We want a wooden chest of drawers for halls, living rooms and bedrooms in small homes, for people with lots of small things and one short wall. Seven drawers in a mix of sizes and two little cupboards, laid out like patchwork. Closed, the fronts should form one flat surface with a fine, even line round each, yet look as if they came from different pieces of furniture. We expect to sell 2,000 a year in Europe. It has to cost us under €350 to make, and it arrives assembled, apart from fixing it to the wall.

Keep it within 1,000 mm wide, 950 mm high and 460 mm out from the wall, counting handles and whatever ties it to the wall. Two people carry it upstairs, so 70 kg at most. Leave 60 mm clear underneath for cleaning. People will put 45 kg of lamps and ornaments on top, 9 kg in the biggest drawer, 5 kg in a middling one, 2.5 kg in a small one and 9 kg in each cupboard. At least two thirds of a drawer's length must come out, and nothing should take more than 25 N to open. Homes are heated and dry in winter and damp in summer, and nothing may stick.

Tipping worries me most. On a level floor, not tied to anything, it must stand with everything open and full. It must also stand with one drawer open and a 25 kg child hanging on its front. A wall restraint goes in every box, and its fixing on the chest has to hold the standard 267 N pull.

The designer's answer:

**What has to be held up, and what has to stay standing**

I round the loads up: 500 N on the top, 100 N in the biggest drawer, 60 and 30 N in the others, 100 N in each cupboard. For tipping I take a harder case than the brief's: every drawer and door open, the chest empty, and a 25 kg child on a top front.

**1. Overall size: 900 × 350 × 820 mm**

At the full 1,000 × 950 mm, the back and fronts grow by about a third and most other boards by about an eighth. That takes the chest from about 60 kg to about 70 kg, with nothing to spare. In depth, the 350 mm case, a 28 mm handle and 40 mm for the wall strap make 418 mm.

**2. A patchwork grid whose uprights stop at shelves**

Two uprights from bottom to top would be simpler, but they confine every drawer to its own column, so there is no wide drawer. I let shelves and uprights end against each other instead. Openings are 165 mm high and 207, 414 or 639 mm wide, so a medium one is exactly twice a small one. Door openings are 348 mm high.

The price is that the long upright stands on the lower shelf in mid-span. It can bring down about 700 N: 500 N from the top and some 200 N from drawers and cupboard. The moment is 700 × 216 × 423 / 639 = 100 N m. Across the dowel holes, 295 mm of 18 mm board remains, so the stress is 100,000 / (295 × 18² / 6) = 6.3 MPa, which is low for plywood.

**3. Plywood case, solid oak where hands and eyes go**

A solid oak case 350 mm deep would move by about 350 × 0.35% × 4 = 5 mm for a 4% change in moisture, against a glued back and steel slides. It would also cost more. So the panels are 18 mm oak-veneered plywood, with 6 mm oak lippings on the front edges. The doors have 2 mm oak bands.

The drawer fronts are solid oak, because finger notches would expose a plywood core. They are 161 mm high with 2 mm gaps. The same moisture change moves each edge about 1.1 mm, so they stay free as long as the shelf above doesn't sag onto them. The dowels to each side are only 64 mm apart, centred on the front's height, and the drawer bottom sits dry in the front's groove.

**4. Slides that neither jam nor reach too far**

Wooden runners are cheap. But with friction of 0.3, a drawer locks when it is pushed further off-centre than 1.7 times its guided length. With 100 mm still guided, that is 170 mm, and the wide front's ends are 317 mm off-centre.

Ball-bearing slides avoid this. Full-extension ones fail on tipping. With everything open, the empty chest has an estimated 70 N m holding it down. A 25 kg child on a front 300 mm out takes 25 × 9.81 × 0.296 = 73 N m; at 225 mm out, 54 N m. So I choose 300 mm three-quarter slides with a 225 mm stroke, rated at 35 kg a pair. They take 13 mm a side.

Every drawer uses the same pair of 300 × 135 × 12 mm plywood sides, which saves set-ups.

**5. The back is the counterweight**

The back is 25 mm MDF. It weighs 863 × 713 × 25 mm × 750 kg/m³ = 11.5 kg and holds the chest down with 11.5 × 9.81 × 0.333 = 38 N m. A 6 mm back would give up at least 25 N m, and the child would then tip the chest in my harder case. A 6 mm tongue runs in grooves all round, ten screws go into the shelves and four into the long upright, so the back also keeps the case square and holds the upright up.

**6. Feet out at the corners**

Each foot is two 25 mm oak boards, mitred into an L and tied by a plywood corner block. The glides bear to within 4.5 mm of the case's face. Feet set 40 mm further in would lose 60 × 9.81 × 0.04 = 24 N m. The case stands 70 mm off the floor.

**7. Doors and handles**

Each door is 203 × 344 mm and hangs on two unsprung concealed 105° inset hinges, on the outer side. One design serves both, turned end for end. A 15 N magnet stops the door flush and holds it. At the knob that is 15 × 183 / 161 = 17 N.

Five knobs, one cup pull and three finger notches give the collected look, and the notches need no bought handle. The wide bottom drawer has a notch, so no handle sticks out of it at shin height.

**Making 2,000 a year**

- Case panels: sawn from veneered sheet, bored in their faces as needed and, except for the sides, in their ends. The outer four are grooved for the back. Dowel holes in the faces are 13 mm deep, leaving 5 mm.
- Back: sawn from MDF, tongued on the router, drilled in a jig.
- Lippings and bands: moulded oak strip, cut square or mitred.
- Drawer fronts: routed from planed oak on both faces.
- Doors: trimmed and bored from behind, then banded.
- Foot boards: sawn and grooved. Corner blocks: routed and drilled.
- Drawer sides: sawn, grooved and bored. Drawer backs and bottoms: sawn and drilled in a jig.
- Finish: lacquer on the case, doors and drawer fronts, wax on the drawer boxes.
- Bought: slides, hinges, catches, handles, glides, dowels, screws and restraint kit.

Slide screws go 13 mm into an 18 mm board, so tracks on opposite faces use holes 16 mm apart.

**Putting it together**

1. Glue on lippings and bands. Fix tracks, hinge plates and catches while the panels lie flat.
2. Dowel and glue the dividers into a lower and an upper grid.
3. Stack both grids on the bottom, lower the back into its groove, then add the top and the sides.
4. Screw the back to the shelves and the long upright.
5. Glue up the feet with their glides and screw them on.
6. Hang the doors and push in the finished drawers.
7. Screw the restraint bracket to the top's rear edge.

**Check against the brief**

The stronger slides called for below aren't in the model that follows, and they hold up its release.

- Size: met, 900 × 820 mm and 418 mm from the wall.
- Mass: met, about 60 kg; slides twice as heavy would add about 7 × 0.5 = 3.5 kg.
- Clear underneath: met, 70 mm.
- Flat front, fine lines: met when fitted, with flush fronts and 2 mm gaps. Between dry and damp seasons the gaps above and below the oak fronts change by about 1 mm.
- Two thirds of a drawer out: met, 225 of 300 mm.
- Opening force: met for the doors, at 17 N, as the hinges have no closing spring to add to it. The loaded wide drawer is estimated at 11 N when fully out; this and the pull of the slides' detents are to be tested.
- Load on top: to be tested. Stress is low, but sag is not: with all 700 N on it and no help, the shelf over the wide drawer would sag about 2.5 mm at a modulus of 8 GPa, more than the 2 mm gap below it. So the back takes that load, through four screws in the long upright's rear edge. They bear 700 / 4 = 175 N each. How far the shelf still sinks has to be worked out before release, against the 0.9 mm that damp air leaves.
- Drawer and cupboard loads: slides are well within their rating; the finished boxes and cupboards are to be tested.
- Nothing sticks: to be tested in damp air with the top loaded. Swelling alone leaves about 0.9 mm above and below the drawer fronts.
- Standing with everything open and full: an estimated 43 N m in hand, to be tested.
- Child on one open drawer: missed, because of the slides. With the child on the full wide drawer they bear about 25 + 9 + 3 = 37 kg, over their 35 kg a pair. That rating is for a spread load, and a child can hang on any front, so all seven drawers need dearer pairs, rated for this load on the open front and still stopping at 225 mm. Which pair does that has to be worked out: one thicker than 13 mm makes every box narrower, and one that opens further needs a stop. Against tipping there is an estimated 40 N m in hand at 27 kg, to be tested.
- Restraint fixing, 267 N: to be tested. The screw has 33 mm in the top's edge, so 267 / (π × 4 × 33) = 0.64 MPa along the thread.
- Arrives assembled: met. Only the restraint's wall bracket and strap are left to fit, and they go in every box with their wall screw.
- Cost: not costed. Plywood panels, common drawer sides, stock fittings and notches serve it, but parts and labour, dearer slides included, must be priced against the €350 before release.

**Weak spots**

- A child on a drawer while all the others are open and full can tip the chest. The strap must be fitted: on a level floor the missing 54 - 43 = 11 N m pull on it, 0.8 m up, with only 11 / 0.8 = 14 N.
- With the rear feet raised as on carpet, everything open and empty, a top front bears an estimated 25 kg. ASTM F2057-23 asks for 27.2 kg, so the chest can't be sold as meeting it. By estimate a 205 mm stroke would pass, but it needs an added stop and gives up reach. I leave the stroke as it is, since that standard is American and the chest is for Europe.
- Only 4 mm of plywood remains beside each hinge cup. Sample doors have to be bored and hung before release; if it breaks out, the cup must move inward.

design.py (build123d, millimetres) builds the pieces and their assembly, and ends with product, the parts list, where each made piece names the folder of its shop programs. Its other words: bodies: what moves as one, the first standing still; joins: how the copies of a body hold; joints: a tree, each at 0 in the pose drawn; flexible: thin and springy; stops: copies that meet at the end of a range; order: each copy with the way it comes from, and how far; show: about six seconds of the product at work; in_place: wound, tied or threaded where it sits; carries: the load of its use; yearly: how many are made in a year; spec: the ratings, loads, sizes and flows of such a product.

FILE: design.py
"""Patchwork chest: a dowelled case on bracket feet, with seven drawers on steel slides and two doors."""
from collections import namedtuple

from build123d import *


# Case. Its boards lie on a grid of four columns and four rows, counted from the lower left.
WIDTH, DEPTH, HEIGHT = 900, 350, 820
RISE = 70  # floor to case
BOARD = 18  # case and doors are oak-veneered plywood, the drawers' fronts solid oak
SPAN_X, SPAN_Z = WIDTH - BOARD, HEIGHT - RISE - BOARD
COLUMN, ROW = WIDTH / 4, SPAN_Z / 4
GRID_X = [0, COLUMN, 2 * COLUMN, SPAN_X - COLUMN, SPAN_X]  # a medium opening is twice as wide as a small one
ACROSS = [SPAN_X - x for x in reversed(GRID_X)]  # the span of a panel or drawer of so many columns
OPEN_W, OPEN_H = COLUMN - BOARD, ROW - BOARD
LIP = 6  # solid lipping on the front edges
BAND = 2  # oak band round the doors and on the sides' upper ends
EASE = 1.5  # edge radius of lippings, bands and fronts; other edges are broken by sanding and drawn square
GAP = 2  # round each front
FIT, SPARE = 0.2, 1  # play of glued joints; room left beyond a screw, a dowel or a sawn edge
SHEET_FIT = 0.6  # grooves and housings take the thickest plywood that EN 315 allows
THIN, GROOVE = 6, 6  # drawer bottoms and the back's tongue, and the depth of their grooves
GROOVE_W = THIN + SHEET_FIT
BACK_T = 25  # MDF; its weight balances the open drawers
INSIDE = DEPTH - BACK_T
MIDDLE, BACK_GROOVE_Y = (LIP + INSIDE) / 2, INSIDE + GROOVE_W / 2
BACK_X = [COLUMN / 2, 1.5 * COLUMN, SPAN_X - 1.5 * COLUMN, SPAN_X - COLUMN / 2]  # the back's screws into the shelves
LONG_X = [k * ROW * 3 / 8 for k in (1, 3, 5, 7)]  # and those into the long upright, from its lower end
PITCH = 32  # System 32 boring
PAIR = (-PITCH / 2, PITCH / 2)
DOWEL_D, DOWEL_L, DOWEL_IN = 8, 32, 12  # the last is its length in a board's face
DOWEL_Y = [MIDDLE + k * PITCH for k in (-4, 0, 4)]
STAGGERED_Y = [MIDDLE + k * PITCH for k in (-3, 1, 3)]  # the door shelf's dowels miss the middle shelf's

# Wood screws and their drills
Screw = namedtuple("Screw", "d length pilot clear")
BOTTOM_SCREW, FITTING_SCREW = Screw(3, 25, 2, 3.2), Screw(3.5, 15, 2.5, 3.8)
RUNNER_SCREW, FOOT_SCREW, BACK_SCREW = (Screw(4, length, 3, 4.5) for length in (12, 35, 50))
SCREW_IN = 13  # a screw's length in a board's face

# Feet: two mitred boards whose free ends slope at 45 degrees.
GLIDE_D, GLIDE_H, GLIDE_X = 22, 3, 32  # one under each board, bearing close to its outer face
FOOT_H, FOOT_T, FOOT_SOLE, FOOT_INSET = RISE - GLIDE_H, 25, 50, 3
BLOCK_LEG, BLOCK_TIP, BLOCK_T, TONGUE = 60, 12, 22, 8  # corner block, tongued into both boards
BLOCK_HOLES = [(40, 13), (13, 40)]
TONGUE_Z = FOOT_H - BLOCK_T + (TONGUE - FIT) / 2

# Drawers
FRONT_H = OPEN_H - 2 * GAP
NOTCH_D, LONG_NOTCH = 45, 90
WALL, BOX_L, BOX_H = 12, 300, 135
BOX_Z = 10  # the box hangs so far over the panel below
SHOULDER = 10  # wood behind a groove or housing
FLOOR_Z, BACK_Y = BOX_Z + SHOULDER, BOARD + BOX_L - SHOULDER - WALL / 2
HOUSING_Y = BACK_Y - SHEET_FIT / 2
PEG_D, PEG_L = 6, 30  # dowels between front and sides
PEG_Z = (OPEN_H / 2 - PITCH, OPEN_H / 2 + PITCH)  # close enough for the solid front to swell and shrink

# Ball-bearing slides of three-quarter extension, at half the opening's height: a track on the case, a runner in it.
SLIDE_H, SLIDE_Y, STROKE = 35, BOARD + GAP, 225
SIDE_ROOM = 13  # a standard 1/2 inch slide takes 12.7 to 13.5
CHANNEL_T, RUNNER_H, BALL_D, BALL_ROWS = 10, 24, 5, 27  # the last is the distance between both rows
LUG = 5  # at the track's mouth; the barb of the runner's lever meets it at the end of the stroke
LEVER_OUTLINE = [(-90, 11), (-90, 6), (0, 6), (0, 3), (12, 8), (-82, 8), (-82, 11)]
SLIDE_HOLES = [SLIDE_Y + 37 + k * PITCH for k in (0, 2, 7)]  # System 32
OFFSET_HOLES = [y - PITCH / 2 for y in SLIDE_HOLES]  # a right track's screws miss those from the other face

# Doors. x counts from the case side that carries the hinges; the right door is the left one turned end for end.
DOOR_W, DOOR_H = OPEN_W - 2 * GAP, ROW + FRONT_H
DOOR_KNOB_X, DOOR_KNOB_Z = OPEN_W - 35, 10
HINGE_Z = (-3.5 * PITCH, 3.5 * PITCH)
CUP_D, CUP_DEPTH, CUP_X = 35, 12, GAP + 23.5  # bore of the 35 mm concealed hinge
CUP_HOLES = [(CUP_X + 6, -24), (CUP_X + 6, 24)]  # its 48/6 screw pattern
PLATE_Y = BOARD + 37  # System 32 mounting plate behind an inset door

# Bought fittings
PIVOT, SWING = (11, 5), 105  # the hinge's links are drawn as one curved link about this point
LINK_R, LINK_W, LINK_T, LINK_PIN, LINK_FROM, LINK_ROOT = 18.5, 8, 3, 2, 14, 4
CUP_H, CUP_WALL = 11.5, 1
ARM_OUTLINE = [(0, 8), (33, 8), (33, 20), (24, 40), (18, 75), (2, 75), (2, 30), (0, 25)]
EAR_W, EAR_T = 16, 2  # screw flanges
PLATE_BODY, CATCH_BODY = (12, 40, 8), (22, 20, 18)
CATCH_Y, STRIKE_X = BOARD + EAR_T + CATCH_BODY[1] / 2, OPEN_W - 13
STRAP_SLOT, BRACKET_Z = (12, 4), 1  # tip restraint; its screw passes over the top's groove
STRAP_W, STRAP_T, LOOP_H, WALL_GAP = 8, 1.5, 6, 40  # its nylon strap, drawn tight

# Handles
KNOB_D, KNOB_H, KNOB_FOOT, KNOB_NECK, KNOB_ROUND = 22, 23, 14, 9, 2.5
KNOB_Z = (2, 6, 15, 17.5, 22)  # top of the foot, both ends of the neck, both ends of the rim
PULL_D, PULL_RIM, PULL_H, PULL_ROUND, PULL_Z = 80, 2.5, 28, 0.4, OPEN_H / 2 - 5
DOME_R = PULL_D / 2 - PULL_RIM
PULL_WALL, BOSS_D, DRAFT = 2, 8, 3
PULL_HOLES = [(-32, 6), (32, 6)]  # standard 64 handle centres
M4, M4_L, M4_CLEAR, M4_DEPTH = 4, 25, 4.5, 8  # handle screws and their holes
M4_HEAD_D, M4_HEAD_H = 8, 3.1  # ISO 7045
WASHER_D, WASHER_BORE, WASHER_T = 12, 4.3, 1  # ISO 7093; it keeps the head from sinking into the wood

# The panels between the sides: column and row where each starts, its length in cells, the panels at its ends.
CAPS = {"Bottom-1": (0, 0, 4, "Left side-1", "Right side-1"),
        "Top-1": (0, 4, 4, "Left side-1", "Right side-1")}
SHELVES = {"Lower shelf-1": (0, 1, 3, "Left side-1", "Door upright-1"),
           "Middle shelf-1": (1, 2, 3, "Long upright-1", "Right side-1"),
           "Upper shelf-1": (1, 3, 3, "Long upright-1", "Right side-1"),
           "Door shelf-1": (0, 2, 1, "Left side-1", "Long upright-1")}
UPRIGHTS = {"Long upright-1": (1, 1, 3, "Lower shelf-1", "Top-1"),
            "Door upright-1": (3, 0, 2, "Bottom-1", "Middle shelf-1"),
            "Short upright-1": (2, 2, 1, "Middle shelf-1", "Upper shelf-1"),
            "Short upright-2": (3, 3, 1, "Upper shelf-1", "Top-1")}
PANELS = CAPS | SHELVES | UPRIGHTS

# The drawers: column, row, width in columns, the panels to its left and right, its front, back and bottom.
DRAWERS = [(3, 3, 1, "Short upright-2", "Right side-1", "Notched front-1", "Small back-1", "Small bottom-1"),
           (1, 2, 1, "Long upright-1", "Short upright-1", "Notched front-2", "Small back-2", "Small bottom-2"),
           (0, 1, 1, "Left side-1", "Long upright-1", "Small front-1", "Small back-3", "Small bottom-3"),
           (1, 3, 2, "Long upright-1", "Short upright-2", "Medium front-1", "Medium back-1", "Medium bottom-1"),
           (2, 2, 2, "Short upright-1", "Right side-1", "Medium front-2", "Medium back-2", "Medium bottom-2"),
           (1, 1, 2, "Long upright-1", "Door upright-1", "Cup front-1", "Medium back-3", "Medium bottom-3"),
           (0, 0, 3, "Left side-1", "Door upright-1", "Wide front-1", "Wide back-1", "Wide bottom-1")]


def node(column, row, turn=0):
    """A point of the grid on the front of the case."""
    return Location((BOARD / 2 + GRID_X[column], 0, RISE + BOARD / 2 + row * ROW), (0, turn, 0))


def opening(columns):
    return ACROSS[columns] - BOARD


def side_x(columns):
    return opening(columns) / 2 - SIDE_ROOM - WALL / 2


# A case panel lies along x from a grid line. Stood upright, its upper face looks left.
UPPER, LOWER, UPRIGHT = BOARD / 2, -BOARD / 2, -90
FRONTWARD, BACKWARD, DOWN = Rot(X=90), Rot(X=-90), Rot(X=180)
ON_Y = (Align.CENTER, Align.MIN, Align.CENTER)
ON_Z, UNDER_Z = (Align.CENTER, Align.CENTER, Align.MIN), (Align.CENTER, Align.CENTER, Align.MAX)
PLACE = {name: node(c, r, UPRIGHT if name in UPRIGHTS else 0) for name, (c, r, *_) in PANELS.items()}
SPAN = {name: cells * ROW if name in UPRIGHTS else ACROSS[cells] for name, (_, _, cells, *_) in PANELS.items()}
FEET = [Pos(x, y, GLIDE_H) * Rot(Z=90 * k) * Pos(FOOT_INSET, FOOT_INSET)
        for k, (x, y) in enumerate([(0, 0), (WIDTH, 0), (WIDTH, DEPTH), (0, DEPTH)])]
BLOCKS = [foot * Pos(FOOT_T, FOOT_T, FOOT_H - BLOCK_T) for foot in FEET]
GLIDE_SPOTS = [(GLIDE_X, FOOT_T / 2), (FOOT_T / 2, GLIDE_X)]
BACK_HOLES = [(x, r * ROW) for c, r, cells, *_ in SHELVES.values() for x in BACK_X[c:c + cells]]
BACK_HOLES += [(COLUMN, ROW + x) for x in LONG_X]  # the back keeps the long upright from bending the lower shelf
DOORS = [node(0, 3) * Pos(X=BOARD / 2), node(4, 1, 180) * Pos(X=BOARD / 2)]
PLATE = Pos(Y=PLATE_Y) * Rot(Y=90)
BRACKET = Pos(SPAN_X / 2, DEPTH, BRACKET_Z) * BACKWARD
SILLS = [node(c, r) * Pos(ACROSS[wide] / 2, 0, BOARD / 2) for c, r, wide, *_ in DRAWERS]
TRACK_HOLES = {LOWER: SLIDE_HOLES, UPPER: OFFSET_HOLES}


# ---- Holes that several pieces have

def dowel_holes(face, *lines, rows=DOWEL_Y):
    with Locations([(x, y, face) for x in lines for y in rows]):
        Hole(DOWEL_D / 2, DOWEL_IN + SPARE)


def pilots(screw, spots, reach=SCREW_IN):
    with Locations(spots):
        Hole(screw.pilot / 2, reach + SPARE)


def countersinks(screw, spots):
    with Locations(spots):
        CounterSinkHole(screw.clear / 2, screw.d, counter_sink_angle=90)


def track_pilots(face, *rows):
    pilots(FITTING_SCREW, [((row + 0.5) * ROW, y, face) for row in rows for y in TRACK_HOLES[face]])


def hinge_pilots(face, row):
    pilots(FITTING_SCREW, [(row * ROW + z + ear, PLATE_Y, face) for z in HINGE_Z for ear in PAIR])


def catch_pilots(face, row):
    pilots(FITTING_SCREW, [(row * ROW + ear, CATCH_Y, face) for ear in PAIR])


# ---- Case

def panel(span, grooved=None, dowels=DOWEL_Y):
    """A board between two grid lines: dowelled between its neighbours, or without dowels covering their ends."""
    start, end = (BOARD / 2, span - BOARD / 2) if dowels else (-BOARD / 2, span + BOARD / 2 - BAND)
    with BuildPart() as board:
        with Locations(((start + end) / 2, LIP)):
            Box(end - start, (DEPTH if grooved else INSIDE) - LIP, BOARD, align=ON_Y)
        if grooved:  # for the back; stopped in the sides
            with BuildSketch(Plane((span / 2, BACK_GROOVE_Y, grooved))):
                SlotCenterToCenter(span, GROOVE_W)
            extrude(amount=GROOVE, both=True, mode=Mode.SUBTRACT)
        if dowels:
            with Locations([Pos(x, y) * Rot(Y=90) for x in (start, end) for y in dowels]):
                Hole(DOWEL_D / 2, DOWEL_L - DOWEL_IN + SPARE)
    return board.part


def plain_shelf(name, dowels=DOWEL_Y):
    """A level divider. The back is screwed to it in each column."""
    column, _, cells, *_ = SHELVES[name]
    with BuildPart() as shelf:
        add(panel(SPAN[name], dowels=dowels))
        spots = [Pos(x - GRID_X[column], INSIDE) * BACKWARD for x in BACK_X[column:column + cells]]
        pilots(BACK_SCREW, spots, BACK_SCREW.length - BACK_T)
    return shelf.part


def make_left_side():
    with BuildPart() as side:
        add(panel(SPAN_Z, grooved=LOWER, dowels=None))
        dowel_holes(LOWER, 0, ROW, SPAN_Z)
        dowel_holes(LOWER, 2 * ROW, rows=STAGGERED_Y)
        hinge_pilots(LOWER, row=3)
        track_pilots(LOWER, 0, 1)
    return side.part


def make_right_side():
    with BuildPart() as side:
        add(panel(SPAN_Z, grooved=UPPER, dowels=None))
        dowel_holes(UPPER, 0, 2 * ROW, 3 * ROW, SPAN_Z)
        hinge_pilots(UPPER, row=1)
        track_pilots(UPPER, 2, 3)
    return side.part


def make_top():
    with BuildPart() as top:
        add(panel(SPAN_X, grooved=LOWER))
        dowel_holes(LOWER, COLUMN, ACROSS[3])
        pilots(FOOT_SCREW, BRACKET, FOOT_SCREW.length - EAR_T)
    return top.part


def make_bottom():
    with BuildPart() as bottom:
        add(panel(SPAN_X, grooved=UPPER))
        dowel_holes(UPPER, ACROSS[3])
        pilots(FOOT_SCREW, [node(0, 0).inverse() * at * Pos(x, y, BLOCK_T) for at in BLOCKS for x, y in BLOCK_HOLES])
    return bottom.part


def make_lower_shelf():
    with BuildPart() as shelf:
        add(plain_shelf("Lower shelf-1"))
        dowel_holes(UPPER, COLUMN)
    return shelf.part


def make_middle_shelf():
    with BuildPart() as shelf:
        add(plain_shelf("Middle shelf-1"))
        dowel_holes(UPPER, COLUMN)
        dowel_holes(LOWER, ACROSS[2])
    return shelf.part


def make_upper_shelf():
    with BuildPart() as shelf:
        add(plain_shelf("Upper shelf-1"))
        dowel_holes(UPPER, ACROSS[2])
        dowel_holes(LOWER, COLUMN)
    return shelf.part


def make_door_shelf():
    return plain_shelf("Door shelf-1", STAGGERED_Y)


def make_long_upright():
    with BuildPart() as upright:
        add(panel(SPAN["Long upright-1"]))
        dowel_holes(LOWER, ROW, 2 * ROW)
        dowel_holes(UPPER, ROW, rows=STAGGERED_Y)
        catch_pilots(UPPER, row=2)
        pilots(BACK_SCREW, [Pos(x, INSIDE) * BACKWARD for x in LONG_X], BACK_SCREW.length - BACK_T)
        track_pilots(LOWER, 0, 1, 2)
        track_pilots(UPPER, 0)
    return upright.part


def make_door_upright():
    with BuildPart() as upright:
        add(panel(SPAN["Door upright-1"]))
        dowel_holes(UPPER, ROW)
        catch_pilots(LOWER, row=1)
        track_pilots(UPPER, 0, 1)
    return upright.part


def make_short_upright():
    with BuildPart() as upright:
        add(panel(SPAN["Short upright-1"]))
        track_pilots(LOWER, 0)
        track_pilots(UPPER, 0)
    return upright.part


def make_back():  # tongued into the case all round
    with BuildPart() as back:
        with Locations((SPAN_X / 2, 0, SPAN_Z / 2)):
            for short, thickness in ((BOARD - 2 * (GROOVE - SPARE), THIN), (BOARD + SPARE, BACK_T)):
                Box(SPAN_X - short, thickness, SPAN_Z - short, align=ON_Y)
        countersinks(BACK_SCREW, [Pos(x, BACK_T, z) * BACKWARD for x, z in BACK_HOLES])
    return back.part


def lipping(span, mitred=False):
    """The solid front edge of a panel. Mitred, its upper edge is the short one."""
    with BuildPart() as strip:
        with BuildSketch(Plane.YZ.offset(span / 2)) as profile:
            Rectangle(LIP, BOARD, align=(Align.MIN, Align.CENTER))
            fillet(profile.vertices().group_by(Axis.X)[0], EASE)
        extrude(amount=(span + BOARD if mitred else span - BOARD) / 2, both=True)
        if mitred:
            split(bisect_by=Plane((0, 0, 0), z_dir=(1, 0, -1)))
            split(bisect_by=Plane((span, 0, 0), z_dir=(-1, 0, -1)))
    return strip.part


def make_cap_lipping():
    return lipping(SPAN_X, mitred=True)


def make_side_lipping():
    return lipping(SPAN_Z, mitred=True)


def make_shelf_lipping():
    return lipping(SPAN["Lower shelf-1"])


def make_door_shelf_lipping():
    return lipping(SPAN["Door shelf-1"])


def make_long_upright_lipping():
    return lipping(SPAN["Long upright-1"])


def make_door_upright_lipping():
    return lipping(SPAN["Door upright-1"])


def make_short_upright_lipping():
    return lipping(SPAN["Short upright-1"])


def edge_band(length):  # it hides the plywood's core; its outer face is at z = 0
    with BuildPart() as band:
        Box(length, BOARD, BAND, align=(Align.CENTER, Align.MIN, Align.MAX))
        fillet(band.faces().sort_by(Axis.Z)[-1].edges().sort_by(Axis.Y)[0], EASE)
    return band.part


def make_side_band():
    return edge_band(DEPTH - LIP)


def make_long_door_band():
    return edge_band(DOOR_H)


def make_short_door_band():
    return edge_band(DOOR_W - 2 * BAND)


# ---- Feet

def make_left_foot_board():
    """Seen from outside, its mitre is at the left."""
    with BuildPart() as board:
        with BuildSketch(Plane.XZ):
            Polygon((0, 0), (FOOT_SOLE, 0), (FOOT_SOLE + FOOT_H, FOOT_H), (0, FOOT_H))
        extrude(amount=-FOOT_T)
        split(bisect_by=Plane((0, 0, 0), z_dir=(1, -1, 0)))
        with BuildSketch(Plane.XZ.offset(-FOOT_T)):  # groove for the corner block
            SlotCenterPoint((0, TONGUE_Z), (FOOT_T + BLOCK_LEG, TONGUE_Z), TONGUE + FIT)
        extrude(amount=TONGUE + FIT, mode=Mode.SUBTRACT)
        pilots(FITTING_SCREW, GLIDE_SPOTS[0])
    return board.part


def make_right_foot_board():
    return mirror(make_left_foot_board(), Plane.YZ)


def make_corner_block():  # screwed under the case, it holds both foot boards by its tongue
    with BuildPart() as block:
        for reach, height in ((TONGUE, TONGUE), (0, BLOCK_T)):
            with BuildSketch():
                Polygon((-reach, -reach), (BLOCK_LEG, -reach), (BLOCK_LEG, BLOCK_TIP),
                        (BLOCK_TIP, BLOCK_LEG), (-reach, BLOCK_LEG))
            extrude(amount=height)
        countersinks(FOOT_SCREW, [Pos(spot) * DOWN for spot in BLOCK_HOLES])
    return block.part


# ---- Drawers and doors

def drawer_front(columns, notch=0, screws=()):
    """It has a finger notch, or holes for a handle. Its face is at y = 0, the panel under it at z = 0."""
    with BuildPart() as front:
        with BuildSketch(Plane.XZ):
            with Locations((0, OPEN_H / 2)):
                Rectangle(opening(columns) - 2 * GAP, FRONT_H)
            if notch:
                with Locations((0, OPEN_H - GAP)):
                    SlotOverall(notch, NOTCH_D, mode=Mode.SUBTRACT)
        extrude(amount=-BOARD)
        faces = front.faces().filter_by(Axis.Y).sort_by(Axis.Y)
        fillet(faces.edges() if notch else faces[0].edges(), EASE)  # a finger pulls on a notch's inner edge
        with Locations([Pos(hand * side_x(columns), BOARD, z) * BACKWARD for hand in (-1, 1) for z in PEG_Z]):
            Hole(PEG_D / 2, DOWEL_IN + SPARE)
        with BuildSketch(Pos(0, BOARD, FLOOR_Z + GROOVE_W / 2) * FRONTWARD):  # groove for the bottom
            SlotCenterToCenter(2 * side_x(columns), GROOVE_W)
        extrude(amount=GROOVE, mode=Mode.SUBTRACT)
        for x, z in screws:
            with Locations(Pos(x, 0, z) * FRONTWARD):
                Hole(M4_CLEAR / 2, BOARD)
    return front.part


def make_notched_front():
    return drawer_front(1, notch=NOTCH_D)


def make_small_front():
    return drawer_front(1, screws=[(0, OPEN_H / 2)])


def make_medium_front():
    return drawer_front(2, screws=[(0, OPEN_H / 2)])


def make_cup_front():
    return drawer_front(2, screws=[(x, PULL_Z + z) for x, z in PULL_HOLES])


def make_wide_front():
    return drawer_front(3, notch=LONG_NOTCH)


def make_left_drawer_side():
    with BuildPart() as side:
        with Locations((0, BOARD, BOX_Z)):
            Box(WALL, BOX_L, BOX_H, align=(Align.CENTER, Align.MIN, Align.MIN))
        with Locations((WALL / 2, BOARD + BOX_L / 2, FLOOR_Z)):  # groove for the bottom
            Box(2 * GROOVE, BOX_L, GROOVE_W, align=ON_Z, mode=Mode.SUBTRACT)
        with Locations((WALL / 2, HOUSING_Y, FLOOR_Z)):  # housing for the back
            Box(2 * GROOVE, WALL + SHEET_FIT, BOX_H, align=ON_Z, mode=Mode.SUBTRACT)
        with Locations([Pos(0, BOARD, z) * FRONTWARD for z in PEG_Z]):
            Hole(PEG_D / 2, PEG_L - DOWEL_IN + SPARE)
        pilots(RUNNER_SCREW, [Pos(-WALL / 2, y, OPEN_H / 2) * Rot(Y=-90) for y in SLIDE_HOLES], WALL)
    return side.part


def make_right_drawer_side():
    return mirror(make_left_drawer_side(), Plane.YZ)


def drawer_back(columns):  # it stands on the drawer's bottom
    with BuildPart() as back:
        Box(2 * side_x(columns) - FIT, WALL, BOX_H - SHOULDER - THIN, align=ON_Z)
        pilots(BOTTOM_SCREW, [(hand * side_x(columns) / 2, 0) for hand in (-1, 1)], BOTTOM_SCREW.length - THIN)
    return back.part


def make_small_back():
    return drawer_back(1)


def make_medium_back():
    return drawer_back(2)


def make_wide_back():
    return drawer_back(3)


def drawer_bottom(columns):  # grooved into front and sides, and screwed to the back at y = 0
    width, length = 2 * (side_x(columns) - SPARE), BOX_L + GROOVE - SPARE
    with BuildPart() as bottom:
        with Locations((0, WALL / 2 + SHOULDER)):
            Box(width, length, THIN, align=(Align.CENTER, Align.MAX, Align.MIN))
        countersinks(BOTTOM_SCREW, [Pos(X=hand * side_x(columns) / 2) * DOWN for hand in (-1, 1)])
    return bottom.part

def make_small_bottom():
    return drawer_bottom(1)


def make_medium_bottom():
    return drawer_bottom(2)


def make_wide_bottom():
    return drawer_bottom(3)


def make_door():
    with BuildPart() as door:
        with Locations((OPEN_W / 2, 0)):
            Box(DOOR_W - 2 * BAND, BOARD, DOOR_H - 2 * BAND, align=ON_Y)
        with Locations(Pos(DOOR_KNOB_X, 0, DOOR_KNOB_Z) * FRONTWARD):
            Hole(M4_CLEAR / 2, BOARD)
        with Locations([Pos(CUP_X, BOARD, z) * BACKWARD for z in HINGE_Z]):
            Hole(CUP_D / 2, CUP_DEPTH)
        pilots(FITTING_SCREW, [Pos(x, BOARD, z + ear) * BACKWARD for z in HINGE_Z for x, ear in CUP_HOLES])
        pilots(FITTING_SCREW, Pos(STRIKE_X, BOARD) * BACKWARD)
    return door.part

# ---- Bought handles. They stand on z = 0.

def make_knob():
    radii = [d / 2 for d in (KNOB_FOOT, KNOB_NECK, KNOB_NECK, KNOB_D, KNOB_D)]
    with BuildPart() as knob:
        with BuildSketch(Plane.XZ) as profile:
            with BuildLine():
                stem = Polyline((0, KNOB_H), (0, 0), (KNOB_FOOT / 2, 0), *zip(radii, KNOB_Z))
                TangentArc(stem @ 0, stem @ 1, tangent=(1, 0))
            make_face()
            fillet(profile.vertices().group_by(Axis.X)[1], KNOB_NECK / 2)
            fillet(profile.vertices().group_by(Axis.X)[-1], KNOB_ROUND)
        revolve()
        Hole(M4 / 2, M4_DEPTH)
    return knob.part


def dome(inset=0):
    """The cup pull's skin, all round: the outer one with its rim, or one that lies so far inside it."""
    with BuildPart() as body:
        with BuildSketch(Plane.XZ) as profile:
            Ellipse(DOME_R - inset, PULL_H - inset)
            if not inset:
                Rectangle(PULL_D, 2 * PULL_WALL)
                fillet(profile.vertices().group_by(Axis.Y)[-1], PULL_ROUND)
            Rectangle(PULL_D, PULL_D, align=Align.MIN, mode=Mode.INTERSECT)
        revolve()
    return body.part


def make_cup_pull():
    """Half a dome, open toward -y."""
    with BuildPart() as hollow:
        add(dome(PULL_WALL))
        with BuildSketch():  # screw bosses, run into the wall
            for x, y in PULL_HOLES:
                SlotCenterPoint((DOME_R if x > 0 else -DOME_R, y), (x, y), BOSS_D)
        extrude(amount=PULL_H, taper=-DRAFT, mode=Mode.SUBTRACT)
    with BuildPart() as pull:
        add(dome())
        add(hollow.part, mode=Mode.SUBTRACT)
        split(bisect_by=Plane.ZX.rotated((-DRAFT, 0, 0)))
        with Locations(PULL_HOLES):
            Hole(M4 / 2, M4_DEPTH)
    return pull.part


# ---- Bought parts

def ball_rows(d, mode):
    with BuildSketch(Pos(0, SLIDE_Y, SIDE_ROOM / 2) * BACKWARD) as rows:
        with GridLocations(BALL_ROWS, 0, 2, 1):
            Circle(d / 2)
    extrude(rows.sketch, amount=BOX_L, mode=mode)


def make_slide_track():  # its rows of balls are drawn as ribs, and its detent is left out
    with BuildPart() as track:
        with Locations((0, SLIDE_Y + BOX_L / 2)):
            Box(SLIDE_H, BOX_L, CHANNEL_T, align=ON_Z)
            with Locations((0, -EAR_T, EAR_T)):  # the rear end is closed, and stops the drawer flush
                Box(SLIDE_H - 2 * EAR_T, BOX_L, CHANNEL_T, align=ON_Z, mode=Mode.SUBTRACT)
        ball_rows(BALL_D, Mode.ADD)
        with Locations((0, SLIDE_Y + LUG / 2)):
            Box(LUG, LUG, LUG, align=ON_Z)
        countersinks(FITTING_SCREW, [(0, y, EAR_T) for y in SLIDE_HOLES + OFFSET_HOLES])
    return track.part


def make_slide_runner():
    with BuildPart() as runner:
        with Locations((0, SLIDE_Y + (BOX_L - EAR_T) / 2, SIDE_ROOM)):
            Box(RUNNER_H, BOX_L - EAR_T, CHANNEL_T, align=UNDER_Z)
            with Locations((0, 0, -EAR_T)):
                Box(RUNNER_H - 2 * EAR_T, BOX_L, CHANNEL_T, align=UNDER_Z, mode=Mode.SUBTRACT)
        ball_rows(BALL_D + FIT / 2, Mode.SUBTRACT)
        # The plastic lever springs over the lug on the way in, and is pressed to take the open drawer out.
        with BuildSketch(Pos(Y=SLIDE_Y + LUG + STROKE) * Plane.YZ.location):
            Polygon(LEVER_OUTLINE)
        extrude(amount=LUG / 2, both=True)
        countersinks(RUNNER_SCREW, [Pos(0, y, SIDE_ROOM - EAR_T) * DOWN for y in SLIDE_HOLES])
    return runner.part


def make_hinge_cup():
    path = CenterArc(PIVOT, LINK_R, LINK_FROM - LINK_ROOT, SWING + LINK_ROOT)
    with BuildPart() as cup:
        with BuildSketch(Plane.XZ.offset(-BOARD)):
            SlotCenterPoint((CUP_HOLES[0][0], 0), CUP_HOLES[0], EAR_W)
        extrude(amount=-EAR_T)
        countersinks(FITTING_SCREW, [Pos(x, BOARD + EAR_T, z) * BACKWARD for x, z in CUP_HOLES])
        with Locations(Pos(CUP_X, BOARD) * FRONTWARD):
            Cylinder((CUP_D - FIT) / 2, CUP_H, align=ON_Z)
            Hole(CUP_D / 2 - CUP_WALL, CUP_H - CUP_WALL)
        with BuildSketch():  # link, with the pin that limits the swing
            SlotArc(path, LINK_T - FIT)
        extrude(amount=(LINK_W - FIT) / 2, both=True)
        with Locations(path @ 1):
            Cylinder((LINK_PIN - FIT / 2) / 2, EAR_W)
    return cup.part


def make_hinge_arm():  # its screws that set the door's gaps are left out
    track = CenterArc(PIVOT, LINK_R, LINK_FROM, SWING)
    with BuildPart() as arm:
        with BuildSketch():
            Polygon(ARM_OUTLINE)
            SlotArc(track, LINK_PIN, mode=Mode.SUBTRACT)
            with Locations(PIVOT):
                Circle(LINK_R - LINK_T / 2 - CUP_WALL, mode=Mode.SUBTRACT)
        extrude(amount=EAR_W / 2, both=True)
        with BuildSketch(Pos(PIVOT)):  # channel for the link
            Circle(LINK_R + LINK_T / 2)
            Circle(LINK_R - LINK_T / 2, mode=Mode.SUBTRACT)
        extrude(amount=LINK_W / 2, both=True, mode=Mode.SUBTRACT)
        add(PLATE * make_hinge_plate(), mode=Mode.SUBTRACT)  # it clips onto its plate
    return arm.part


def eared_fitting(size):
    """A body on a flange with two screw holes."""
    with BuildPart() as fitting:
        with BuildSketch():
            SlotCenterToCenter(PITCH, EAR_W)
        extrude(amount=EAR_T)
        countersinks(FITTING_SCREW, [(x, 0, EAR_T) for x in PAIR])
        Box(*size, align=ON_Z)
    return fitting.part


def make_hinge_plate():
    return eared_fitting(PLATE_BODY)


def make_catch():  # the slots by which it is set are drawn as holes
    return eared_fitting(CATCH_BODY)


def make_strike():
    with BuildPart() as strike:
        Cylinder(EAR_W / 2, EAR_T, align=ON_Z)
        countersinks(FITTING_SCREW, (0, 0, EAR_T))
    return strike.part


def make_restraint_bracket():  # the owner screws the second one to a wall stud; that screw isn't drawn
    with BuildPart() as bracket:
        Box(EAR_W, EAR_W, EAR_T, align=ON_Z)
        countersinks(FOOT_SCREW, (0, 0, EAR_T))
        with BuildSketch(Pos(0, EAR_W / 2, EAR_W / 2) * BACKWARD):
            Rectangle(EAR_W, EAR_W)
            SlotOverall(*STRAP_SLOT, mode=Mode.SUBTRACT)
        extrude(amount=EAR_T)
    return bracket.part


def make_restraint_strap():  # a loop through both brackets; its lock is left out
    with BuildPart() as strap:
        with BuildSketch(Plane.YZ):
            inside = RectangleRounded(WALL_GAP - EAR_W - STRAP_SLOT[1], LOOP_H, (LOOP_H - EAR_T) / 2)
            offset(amount=STRAP_T)
            add(inside, mode=Mode.SUBTRACT)
        extrude(amount=STRAP_W / 2, both=True)
    return strap.part


def make_glide():
    with BuildPart() as glide:
        Cylinder(GLIDE_D / 2, GLIDE_H, align=ON_Z)
        countersinks(FITTING_SCREW, (0, 0, EAR_T))  # the head stays off the floor
    return glide.part


def make_dowel(d=DOWEL_D, length=DOWEL_L):
    with BuildPart() as dowel:
        Cylinder((d - FIT / 4) / 2, length, align=ON_Z)
        chamfer(dowel.edges().filter_by(GeomType.CIRCLE), d / 8)
    return dowel.part


def make_wood_screw(screw):
    d, length = screw.d, screw.length
    with BuildPart() as body:
        with BuildSketch(Plane.XZ):
            Polygon((0, 0), (0, -length), (d / 2, 1.2 * d - length), (d / 2, -d / 2), (d, 0))
        revolve()
    return body.part


def make_handle_screw():
    with BuildPart() as screw:
        Cylinder(M4_HEAD_D / 2, M4_HEAD_H, align=ON_Z)
        fillet(screw.edges().sort_by(Axis.Z)[-1], M4_HEAD_H / 2)
        Cylinder(M4 / 2, M4_L, align=UNDER_Z)
    return screw.part


def make_handle_washer():
    with BuildPart() as washer:
        Cylinder(WASHER_D / 2, WASHER_T, align=ON_Z)
        Hole(WASHER_BORE / 2)
    return washer.part


if __name__ == "__main__":
    dowels = [PLACE[name] * Pos(x, y) * Rot(Y=turn) * Pos(Z=BOARD / 2 - DOWEL_IN)
              for name in PANELS for x, turn in ((0, 90), (SPAN[name], -90))
              for y in (STAGGERED_Y if name == "Door shelf-1" else DOWEL_Y)]
    rear = node(0, 0) * Pos(Y=INSIDE)
    strap = PLACE["Top-1"] * Pos(SPAN_X / 2, DEPTH + WALL_GAP / 2, BRACKET_Z - (EAR_W + EAR_T) / 2)
    side_ends = [Pos(x, (LIP + DEPTH) / 2, HEIGHT) * Rot(Z=turn) for x, turn in ((0, -90), (WIDTH, 90))]
    glides = [at * Pos(spot) * DOWN for at in FEET for spot in GLIDE_SPOTS]
    boxes = [(at, side_x(wide)) for at, (_, _, wide, *_) in zip(SILLS, DRAWERS)]
    rears = [at * Pos(0, BACK_Y, FLOOR_Z) for at in SILLS]
    pegs = [at * Pos(hand * x, BOARD - DOWEL_IN, z) * BACKWARD for at, x in boxes for hand in (-1, 1) for z in PEG_Z]
    bottom_screws = [at * Pos(hand * x / 2, BACK_Y, FLOOR_Z) * DOWN for at, x in boxes for hand in (-1, 1)]
    slides = [(at * Pos(hand * opening(wide) / 2, 0, OPEN_H / 2) * Rot(Y=-90 * hand), TRACK_HOLES[face])
              for at, (_, _, wide, *_) in zip(SILLS, DRAWERS) for hand, face in ((-1, LOWER), (1, UPPER))]
    runner_screws = [at * Pos(0, y, SIDE_ROOM - EAR_T) * DOWN for at, _ in slides for y in SLIDE_HOLES]
    door_edges = [at * Pos(X=OPEN_W / 2) * Rot(Y=turn) for at in DOORS for turn in (0, 180)]
    hinges = [at * Pos(Z=z) for at in DOORS for z in HINGE_Z]
    cup_screws = [at * Pos(x, BOARD + EAR_T, z) * BACKWARD for at in hinges for x, z in CUP_HOLES]
    catches = [at * Pos(OPEN_W, CATCH_Y) * Rot(Y=-90) for at in DOORS]
    strikes = [at * Pos(STRIKE_X, BOARD) * BACKWARD for at in DOORS]
    knobs = [at * Pos(Z=OPEN_H / 2) * FRONTWARD for at in SILLS[2:5]]
    knobs += [at * Pos(DOOR_KNOB_X, 0, DOOR_KNOB_Z) * FRONTWARD for at in DOORS]
    pull = SILLS[5] * Pos(Z=PULL_Z) * FRONTWARD
    washers = [at * DOWN * Pos(Z=BOARD) for at in knobs + [pull * Pos(spot) for spot in PULL_HOLES]]

    bottom_screw, fitting_screw = map(make_wood_screw, (BOTTOM_SCREW, FITTING_SCREW))
    runner_screw, foot_screw, back_screw = map(make_wood_screw, (RUNNER_SCREW, FOOT_SCREW, BACK_SCREW))
    dowel, peg, track, runner = make_dowel(), make_dowel(PEG_D, PEG_L), make_slide_track(), make_slide_runner()
    assembly = Compound(children=[
        node(0, 0, UPRIGHT) * make_left_side(),  # Left side-1
        node(4, 0, UPRIGHT) * make_right_side(),  # Right side-1
        PLACE["Bottom-1"] * make_bottom(),  # Bottom-1
        PLACE["Top-1"] * make_top(),  # Top-1
        PLACE["Lower shelf-1"] * make_lower_shelf(),  # Lower shelf-1
        PLACE["Middle shelf-1"] * make_middle_shelf(),  # Middle shelf-1
        PLACE["Upper shelf-1"] * make_upper_shelf(),  # Upper shelf-1
        PLACE["Door shelf-1"] * make_door_shelf(),  # Door shelf-1
        PLACE["Long upright-1"] * make_long_upright(),  # Long upright-1
        PLACE["Door upright-1"] * make_door_upright(),  # Door upright-1
        *[PLACE[f"Short upright-{n}"] * make_short_upright() for n in (1, 2)],  # Short upright
        *[at * dowel for at in dowels],  # Dowel
        *[at * make_cap_lipping() for at in (node(0, 0), node(4, 4, 180))],  # Cap lipping
        *[at * make_side_lipping() for at in (node(0, 4, -UPRIGHT), node(4, 0, UPRIGHT))],  # Side lipping
        *[PLACE[name] * make_shelf_lipping() for name in list(SHELVES)[:3]],  # Shelf lipping
        PLACE["Door shelf-1"] * make_door_shelf_lipping(),  # Door shelf lipping-1
        PLACE["Long upright-1"] * make_long_upright_lipping(),  # Long upright lipping-1
        PLACE["Door upright-1"] * make_door_upright_lipping(),  # Door upright lipping-1
        *[PLACE[f"Short upright-{n}"] * make_short_upright_lipping() for n in (1, 2)],  # Short upright lipping
        *[at * make_side_band() for at in side_ends],  # Side band
        rear * make_back(),  # Back-1
        *[rear * Pos(x, BACK_T, z) * BACKWARD * back_screw for x, z in BACK_HOLES],  # Back screw
        PLACE["Top-1"] * BRACKET * make_restraint_bracket(),  # Restraint bracket-1
        PLACE["Top-1"] * BRACKET * Pos(Z=EAR_T) * foot_screw,  # Bracket screw-1
        PLACE["Top-1"] * BRACKET * Pos(Z=WALL_GAP) * Rot(Y=180) * make_restraint_bracket(),  # Wall bracket-1
        strap * make_restraint_strap(),  # Restraint strap-1

        *[at * make_left_foot_board() for at in FEET],  # Left foot board
        *[at * Rot(Z=-90) * make_right_foot_board() for at in FEET],  # Right foot board
        *[at * make_corner_block() for at in BLOCKS],  # Corner block
        *[at * Pos(spot) * DOWN * foot_screw for at in BLOCKS for spot in BLOCK_HOLES],  # Foot screw
        *[at * make_glide() for at in glides],  # Glide
        *[at * Pos(Z=EAR_T) * fitting_screw for at in glides],  # Glide screw

        *[at * make_notched_front() for at in SILLS[:2]],  # Notched front
        SILLS[2] * make_small_front(),  # Small front-1
        *[at * make_medium_front() for at in SILLS[3:5]],  # Medium front
        SILLS[5] * make_cup_front(),  # Cup front-1
        SILLS[6] * make_wide_front(),  # Wide front-1
        *[at * Pos(X=-x) * make_left_drawer_side() for at, x in boxes],  # Left drawer side
        *[at * Pos(X=x) * make_right_drawer_side() for at, x in boxes],  # Right drawer side
        *[at * Pos(Z=THIN) * make_small_back() for at in rears[:3]],  # Small back
        *[at * Pos(Z=THIN) * make_medium_back() for at in rears[3:6]],  # Medium back
        rears[6] * Pos(Z=THIN) * make_wide_back(),  # Wide back-1
        *[at * make_small_bottom() for at in rears[:3]],  # Small bottom
        *[at * make_medium_bottom() for at in rears[3:6]],  # Medium bottom
        rears[6] * make_wide_bottom(),  # Wide bottom-1
        *[at * bottom_screw for at in bottom_screws],  # Bottom screw
        *[at * peg for at in pegs],  # Drawer dowel
        *[at * track for at, _ in slides],  # Slide track
        *[at * Pos(0, y, EAR_T) * fitting_screw for at, holes in slides for y in holes],  # Track screw
        *[at * runner for at, _ in slides],  # Slide runner
        *[at * runner_screw for at in runner_screws],  # Runner screw

        *[at * make_door() for at in DOORS],  # Door
        *[at * Pos(Z=DOOR_H / 2) * make_short_door_band() for at in door_edges],  # Short door band
        *[at * Rot(Y=90) * Pos(Z=DOOR_W / 2) * make_long_door_band() for at in door_edges],  # Long door band
        *[at * make_hinge_cup() for at in hinges],  # Hinge cup
        *[at * make_hinge_arm() for at in hinges],  # Hinge arm
        *[at * fitting_screw for at in cup_screws],  # Cup screw
        *[at * PLATE * make_hinge_plate() for at in hinges],  # Hinge plate
        *[at * PLATE * Pos(x, 0, EAR_T) * fitting_screw for at in hinges for x in PAIR],  # Plate screw
        *[at * make_catch() for at in catches],  # Catch
        *[at * Pos(x, 0, EAR_T) * fitting_screw for at in catches for x in PAIR],  # Catch screw
        *[at * make_strike() for at in strikes],  # Strike
        *[at * Pos(Z=EAR_T) * fitting_screw for at in strikes],  # Strike screw

        *[at * make_knob() for at in knobs],  # Knob
        pull * make_cup_pull(),  # Cup pull-1
        *[at * make_handle_washer() for at in washers],  # Handle washer
        *[at * Pos(Z=WASHER_T) * make_handle_screw() for at in washers],  # Handle screw
    ])


# ---- How it goes together and moves

LEFT, RIGHT, FRONT, REAR, BELOW, ABOVE = [-1, 0, 0], [1, 0, 0], [0, -1, 0], [0, 1, 0], [0, 0, -1], [0, 0, 1]
LIPPINGS = {"Left side-1": "Side lipping-1", "Right side-1": "Side lipping-2",
            "Bottom-1": "Cap lipping-1", "Top-1": "Cap lipping-2",
            **{name: f"Shelf lipping-{n}" for n, name in enumerate(list(SHELVES)[:3], 1)},
            **{name: name.replace("-", " lipping-") for name in ["Door shelf-1", *UPRIGHTS]}}
HANDLES = {"Small front-1": ("Knob-1", 1), "Medium front-1": ("Knob-2", 2), "Medium front-2": ("Knob-3", 3),
           "Door-1": ("Knob-4", 4), "Door-2": ("Knob-5", 5), "Cup front-1": ("Cup pull-1", 6, 7)}  # and their screws


def copies(piece, count, n=1):
    """The names of the n-th set of so many copies."""
    return [f"{piece}-{count * (n - 1) + k + 1}" for k in range(count)]


def put(names, way=ABOVE, travel=40, **more):
    return {"put": [names] if isinstance(names, str) else names, "from": way, "travel": travel, **more}


def fit_handle(front):
    if front not in HANDLES:
        return []
    handle, *numbers = HANDLES[front]
    return [put(handle, FRONT), *[put([f"Handle {part}-{k}" for k in numbers], REAR) for part in ("washer", "screw")]]


def made(material, finish, *names):
    return {name: {"folder": name.lower().replace(" ", "_"), "material": material, "finish": finish} for name in names}


def bought(what, material="steel", finish="zinc steel"):
    return {"bought": what, "material": material, "finish": finish}


def stock_handle(what, holes):
    threads = [{"male": False, "d": M4, "pitch": 0.7, "from": [x, y, 0], "to": [x, y, M4_DEPTH]} for x, y in holes]
    return bought(f"{what}, die-cast, antique finish", "zinc", "#3b362d paint") | {"threads": threads}


def wood_screws(screw, *names):
    return {name: {"bought": f"WOOD {screw.d}x{screw.length}"} for name in names}


# Each panel gets its lipping, dowels and fittings while it lies flat.
# A panel and its lipping or bands are sanded flush and lacquered as one, though each lists its own coat
groups = {name: [put(name), put(lip, FRONT)] for name, lip in LIPPINGS.items()}
glued = [*LIPPINGS.items(), *[("Back-1", name) for name in ("Left side-1", "Right side-1", *CAPS)]]
bodies, joints, ends, fitting = {"case": []}, [], [], []
for side, band in zip(("Left side-1", "Right side-1"), copies("Side band", 2)):
    groups[side].append(put(band))
    glued.append((side, band))
for n, (name, (*_, first, last)) in enumerate(PANELS.items()):
    for k, other, way in zip((1, 2), (first, last), (BELOW, ABOVE) if name in UPRIGHTS else (LEFT, RIGHT)):
        pins = copies("Dowel", len(DOWEL_Y), 2 * n + k)
        groups[name].append(put(pins, way))
        glued += [(name, other), *[(pin, board) for pin in pins for board in (name, other)]]

# Each foot is glued up round its corner block, then screwed under the case.
for n, ways in enumerate([(FRONT, LEFT), (RIGHT, FRONT), (REAR, RIGHT), (LEFT, REAR)], 1):
    block, boards = f"Corner block-{n}", (f"Left foot board-{n}", f"Right foot board-{n}")
    groups[f"foot {n}"] = [put(block), *map(put, boards, ways),
                           put(copies("Glide", 2, n), BELOW), put(copies("Glide screw", 2, n), BELOW)]
    glued += [boards, *[(block, other) for other in (*boards, "Bottom-1")]]
    fitting += [put(f"@foot {n}", BELOW), put(copies("Foot screw", 2, n), BELOW, RISE)]

# Each door clips onto the plates on its side; the magnetic catch stops it flush and holds it shut.
for n, side, upright, inward, outward, axis in [(1, "Left side-1", "Long upright-1", RIGHT, LEFT, BELOW),
                                                (2, "Right side-1", "Door upright-1", LEFT, RIGHT, ABOVE)]:
    name, door, catch, strike = f"door {n}", f"Door-{n}", f"Catch-{n}", f"Strike-{n}"
    arms, bands = copies("Hinge arm", 2, n), [copies(f"{size} door band", 2, n) for size in ("Short", "Long")]
    groups[side] += [put(copies("Hinge plate", 2, n), inward), put(copies("Plate screw", 4, n), inward)]
    groups[upright] += [put(catch, outward), put(copies("Catch screw", 2, n), outward)]
    groups[name] = [put(door), *[put(pair, FRONT) for pair in bands], *fit_handle(door),
                    put(strike, REAR), put(f"Strike screw-{n}", REAR),
                    put(copies("Hinge cup", 2, n) + arms, REAR), put(copies("Cup screw", 4, n), REAR)]
    glued += [(door, band) for pair in bands for band in pair]
    fitting.append(put("@" + name, FRONT, 100))  # put in shut here; the fitter holds it open
    bodies[name] = [copy for step in groups[name] for copy in step["put"] if copy not in arms]
    # The hinge is a linkage whose centre wanders as it opens; here it has one fixed axis
    joints.append({"name": name, "type": "hinge", "on": "case", "moves": name, "axis": axis, "range": [0, SWING],
                   "at": list((DOORS[n - 1] * Pos(PIVOT)).position), "holds_by": [catch, strike]})
    ends += [{"joint": name, "at": 0, "between": [strike, catch]},
             {"joint": name, "at": SWING, "between": [f"Hinge cup-{2 * n}", arms[1]]}]

# The slides are parted at their levers: tracks go on the flat panels, runners on the drawer, which is then pushed in.
for n, (*_, left, right, front, back, bottom) in enumerate(DRAWERS, 1):
    name, sides = f"drawer {n}", [f"Left drawer side-{n}", f"Right drawer side-{n}"]
    pins, slide = copies("Drawer dowel", 4, n), [f"Slide runner-{2 * n}", f"Slide track-{2 * n}"]
    groups[name] = [put(front), *fit_handle(front), put(pins, REAR), put(sides, REAR), put(bottom, REAR, DEPTH),
                    put(back, ABOVE, ROW), put(copies("Bottom screw", 2, n), BELOW)]
    for k, wall, inward, outward in ((2 * n - 1, left, RIGHT, LEFT), (2 * n, right, LEFT, RIGHT)):
        groups[wall] += [put(f"Slide track-{k}", inward), put(copies("Track screw", len(SLIDE_HOLES), k), inward)]
        groups[name] += [put(f"Slide runner-{k}", outward), put(copies("Runner screw", len(SLIDE_HOLES), k), outward)]
    glued += [(side, other) for side in sides for other in (back, bottom)]
    glued += [(pin, board) for k, pin in enumerate(pins) for board in (front, sides[k // 2])]
    bodies[name] = [copy for step in groups[name] for copy in step["put"]]
    fitting.append(put("@" + name, FRONT, DEPTH))
    joints.append({"name": name, "type": "slide", "on": "case", "moves": name, "axis": FRONT, "range": [0, STROKE],
                   "at": list(SILLS[n - 1].position + (0, MIDDLE, OPEN_H / 2)), "holds_by": slide})
    ends += [{"joint": name, "at": end, "between": slide} for end in (0, STROKE)]

SLIDE = bought(f"ball-bearing drawer slide {BOX_L} x {SLIDE_H}, with hold-in detent and release lever, 35 kg a pair")
HINGE = bought(f"clip-on concealed inset hinge, unsprung, {CUP_D} mm cup, {SWING} degrees", finish="nickel")
RESTRAINT = "furniture tip restraint kit to ASTM F3096: two brackets, locking nylon strap, 4 x 50 wall screw"
product = {
    "name": "Patchwork chest of drawers",
    "yearly": 2000,
    "pieces": {
        **made("plywood", "oak", "Left side", "Right side", "Top", "Bottom", "Lower shelf", "Middle shelf",
               "Upper shelf", "Door shelf", "Long upright", "Door upright", "Short upright", "Corner block", "Door"),
        **made("MDF", "oak", "Back"),
        **made("oak", "oak", "Cap lipping", "Side lipping", "Shelf lipping", "Door shelf lipping",
               "Long upright lipping", "Door upright lipping", "Short upright lipping",
               "Side band", "Long door band", "Short door band", "Left foot board", "Right foot board",
               "Notched front", "Small front", "Medium front", "Cup front", "Wide front"),
        **made("plywood", "plywood", "Left drawer side", "Right drawer side", "Small back", "Medium back", "Wide back",
               "Small bottom", "Medium bottom", "Wide bottom"),
        "Knob": stock_handle(f"cabinet knob {KNOB_D} mm", [(0, 0)]),
        "Cup pull": stock_handle(f"cup pull {PULL_D} mm", PULL_HOLES),
        "Slide track": SLIDE | {"grams": 150},
        "Slide runner": SLIDE | {"grams": 90},
        "Hinge cup": HINGE | {"grams": 25},
        "Hinge arm": HINGE | {"grams": 50},
        "Hinge plate": bought("mounting plate for a clip-on hinge", finish="nickel"),
        "Catch": bought("magnetic catch 15 N", "ABS", "brown plastic"),
        "Strike": bought("strike plate of the magnetic catch"),
        "Restraint bracket": bought(RESTRAINT),
        "Wall bracket": bought(RESTRAINT),
        "Restraint strap": bought(RESTRAINT, "PA6", "white plastic") | {"flexible": True},
        "Glide": bought(f"furniture glide {GLIDE_D}, countersunk", "PA6", "brown plastic"),
        "Dowel": bought(f"fluted beech dowel {DOWEL_D} x {DOWEL_L}", "beech", "beech"),
        "Drawer dowel": bought(f"fluted beech dowel {PEG_D} x {PEG_L}", "beech", "beech"),
        **wood_screws(BOTTOM_SCREW, "Bottom screw"),
        **wood_screws(FITTING_SCREW, "Cup screw", "Plate screw", "Catch screw", "Strike screw", "Glide screw",
                      "Track screw"),
        **wood_screws(RUNNER_SCREW, "Runner screw"),
        **wood_screws(FOOT_SCREW, "Foot screw", "Bracket screw"),
        **wood_screws(BACK_SCREW, "Back screw"),
        "Handle screw": {"bought": f"ISO7045 M{M4}x{M4_L} with thread lock patch"},
        "Handle washer": bought(f"large washer ISO 7093 M{M4}"),
    },
    "bodies": bodies,
    "joins": [*[[a, b, "glue"] for a, b in glued],
              *[[arm, plate, "clamp"] for arm, plate in zip(copies("Hinge arm", 4), copies("Hinge plate", 4))]],
    "joints": joints,
    "stops": ends,  # both slides and both hinges bear; one of each pair is named
    "order": [
        *[{"group": name, "steps": steps} for name, steps in groups.items()],
        {"group": "lower grid", "steps": [put("@Door upright-1"), put("@Lower shelf-1", LEFT)]},
        {"group": "upper grid", "steps": [
            put("@Middle shelf-1"), put("@Short upright-1"), put("@Upper shelf-1"), put("@Short upright-2"),
            put("@Long upright-1", LEFT), put("@Door shelf-1", LEFT)]},
        put("@Bottom-1"), put("@lower grid"), put("@upper grid"), put("Back-1", ABOVE, HEIGHT), put("@Top-1"),
        put("@Left side-1", LEFT), put("@Right side-1", RIGHT), put(copies("Back screw", len(BACK_HOLES)), REAR),
        *fitting,
        put("Restraint bracket-1", REAR), put("Bracket screw-1", REAR),
        put("Wall bracket-1", REAR), {"put": ["Restraint strap-1"], "in_place": "threaded"},
    ],
    "show": [{"move": {"drawer 4": 160, "drawer 7": STROKE}, "seconds": 1.2},
             {"move": {"door 1": SWING, "door 2": SWING}, "seconds": 1.2},
             {"move": {"drawer 4": 0, "drawer 7": 0}, "seconds": 1},
             {"move": {"drawer 1": 100, "drawer 2": 160, "drawer 3": 200, "drawer 5": 140, "drawer 6": STROKE},
              "seconds": 1.3},
             {"move": {joint["name"]: 0 for joint in joints}, "seconds": 1.3}],
    "carries": [{"on": ["Top-1"], "newtons": 500},
                {"on": copies("Small bottom", 3), "newtons": 3 * 30},
                {"on": copies("Medium bottom", 3), "newtons": 3 * 60},
                {"on": ["Wide bottom-1"], "newtons": 100},
                {"on": ["Door shelf-1", "Bottom-1"], "newtons": 2 * 100}],
    "spec": {"size": [WIDTH, PULL_H + DEPTH + WALL_GAP, HEIGHT], "grams": 60000,
             # The chest stands by itself with all drawers out and loaded; the wall strap guards against climbing.
             "loads": [{"on": "Restraint bracket-1", "newtons": 267, "way": REAR}]},
}
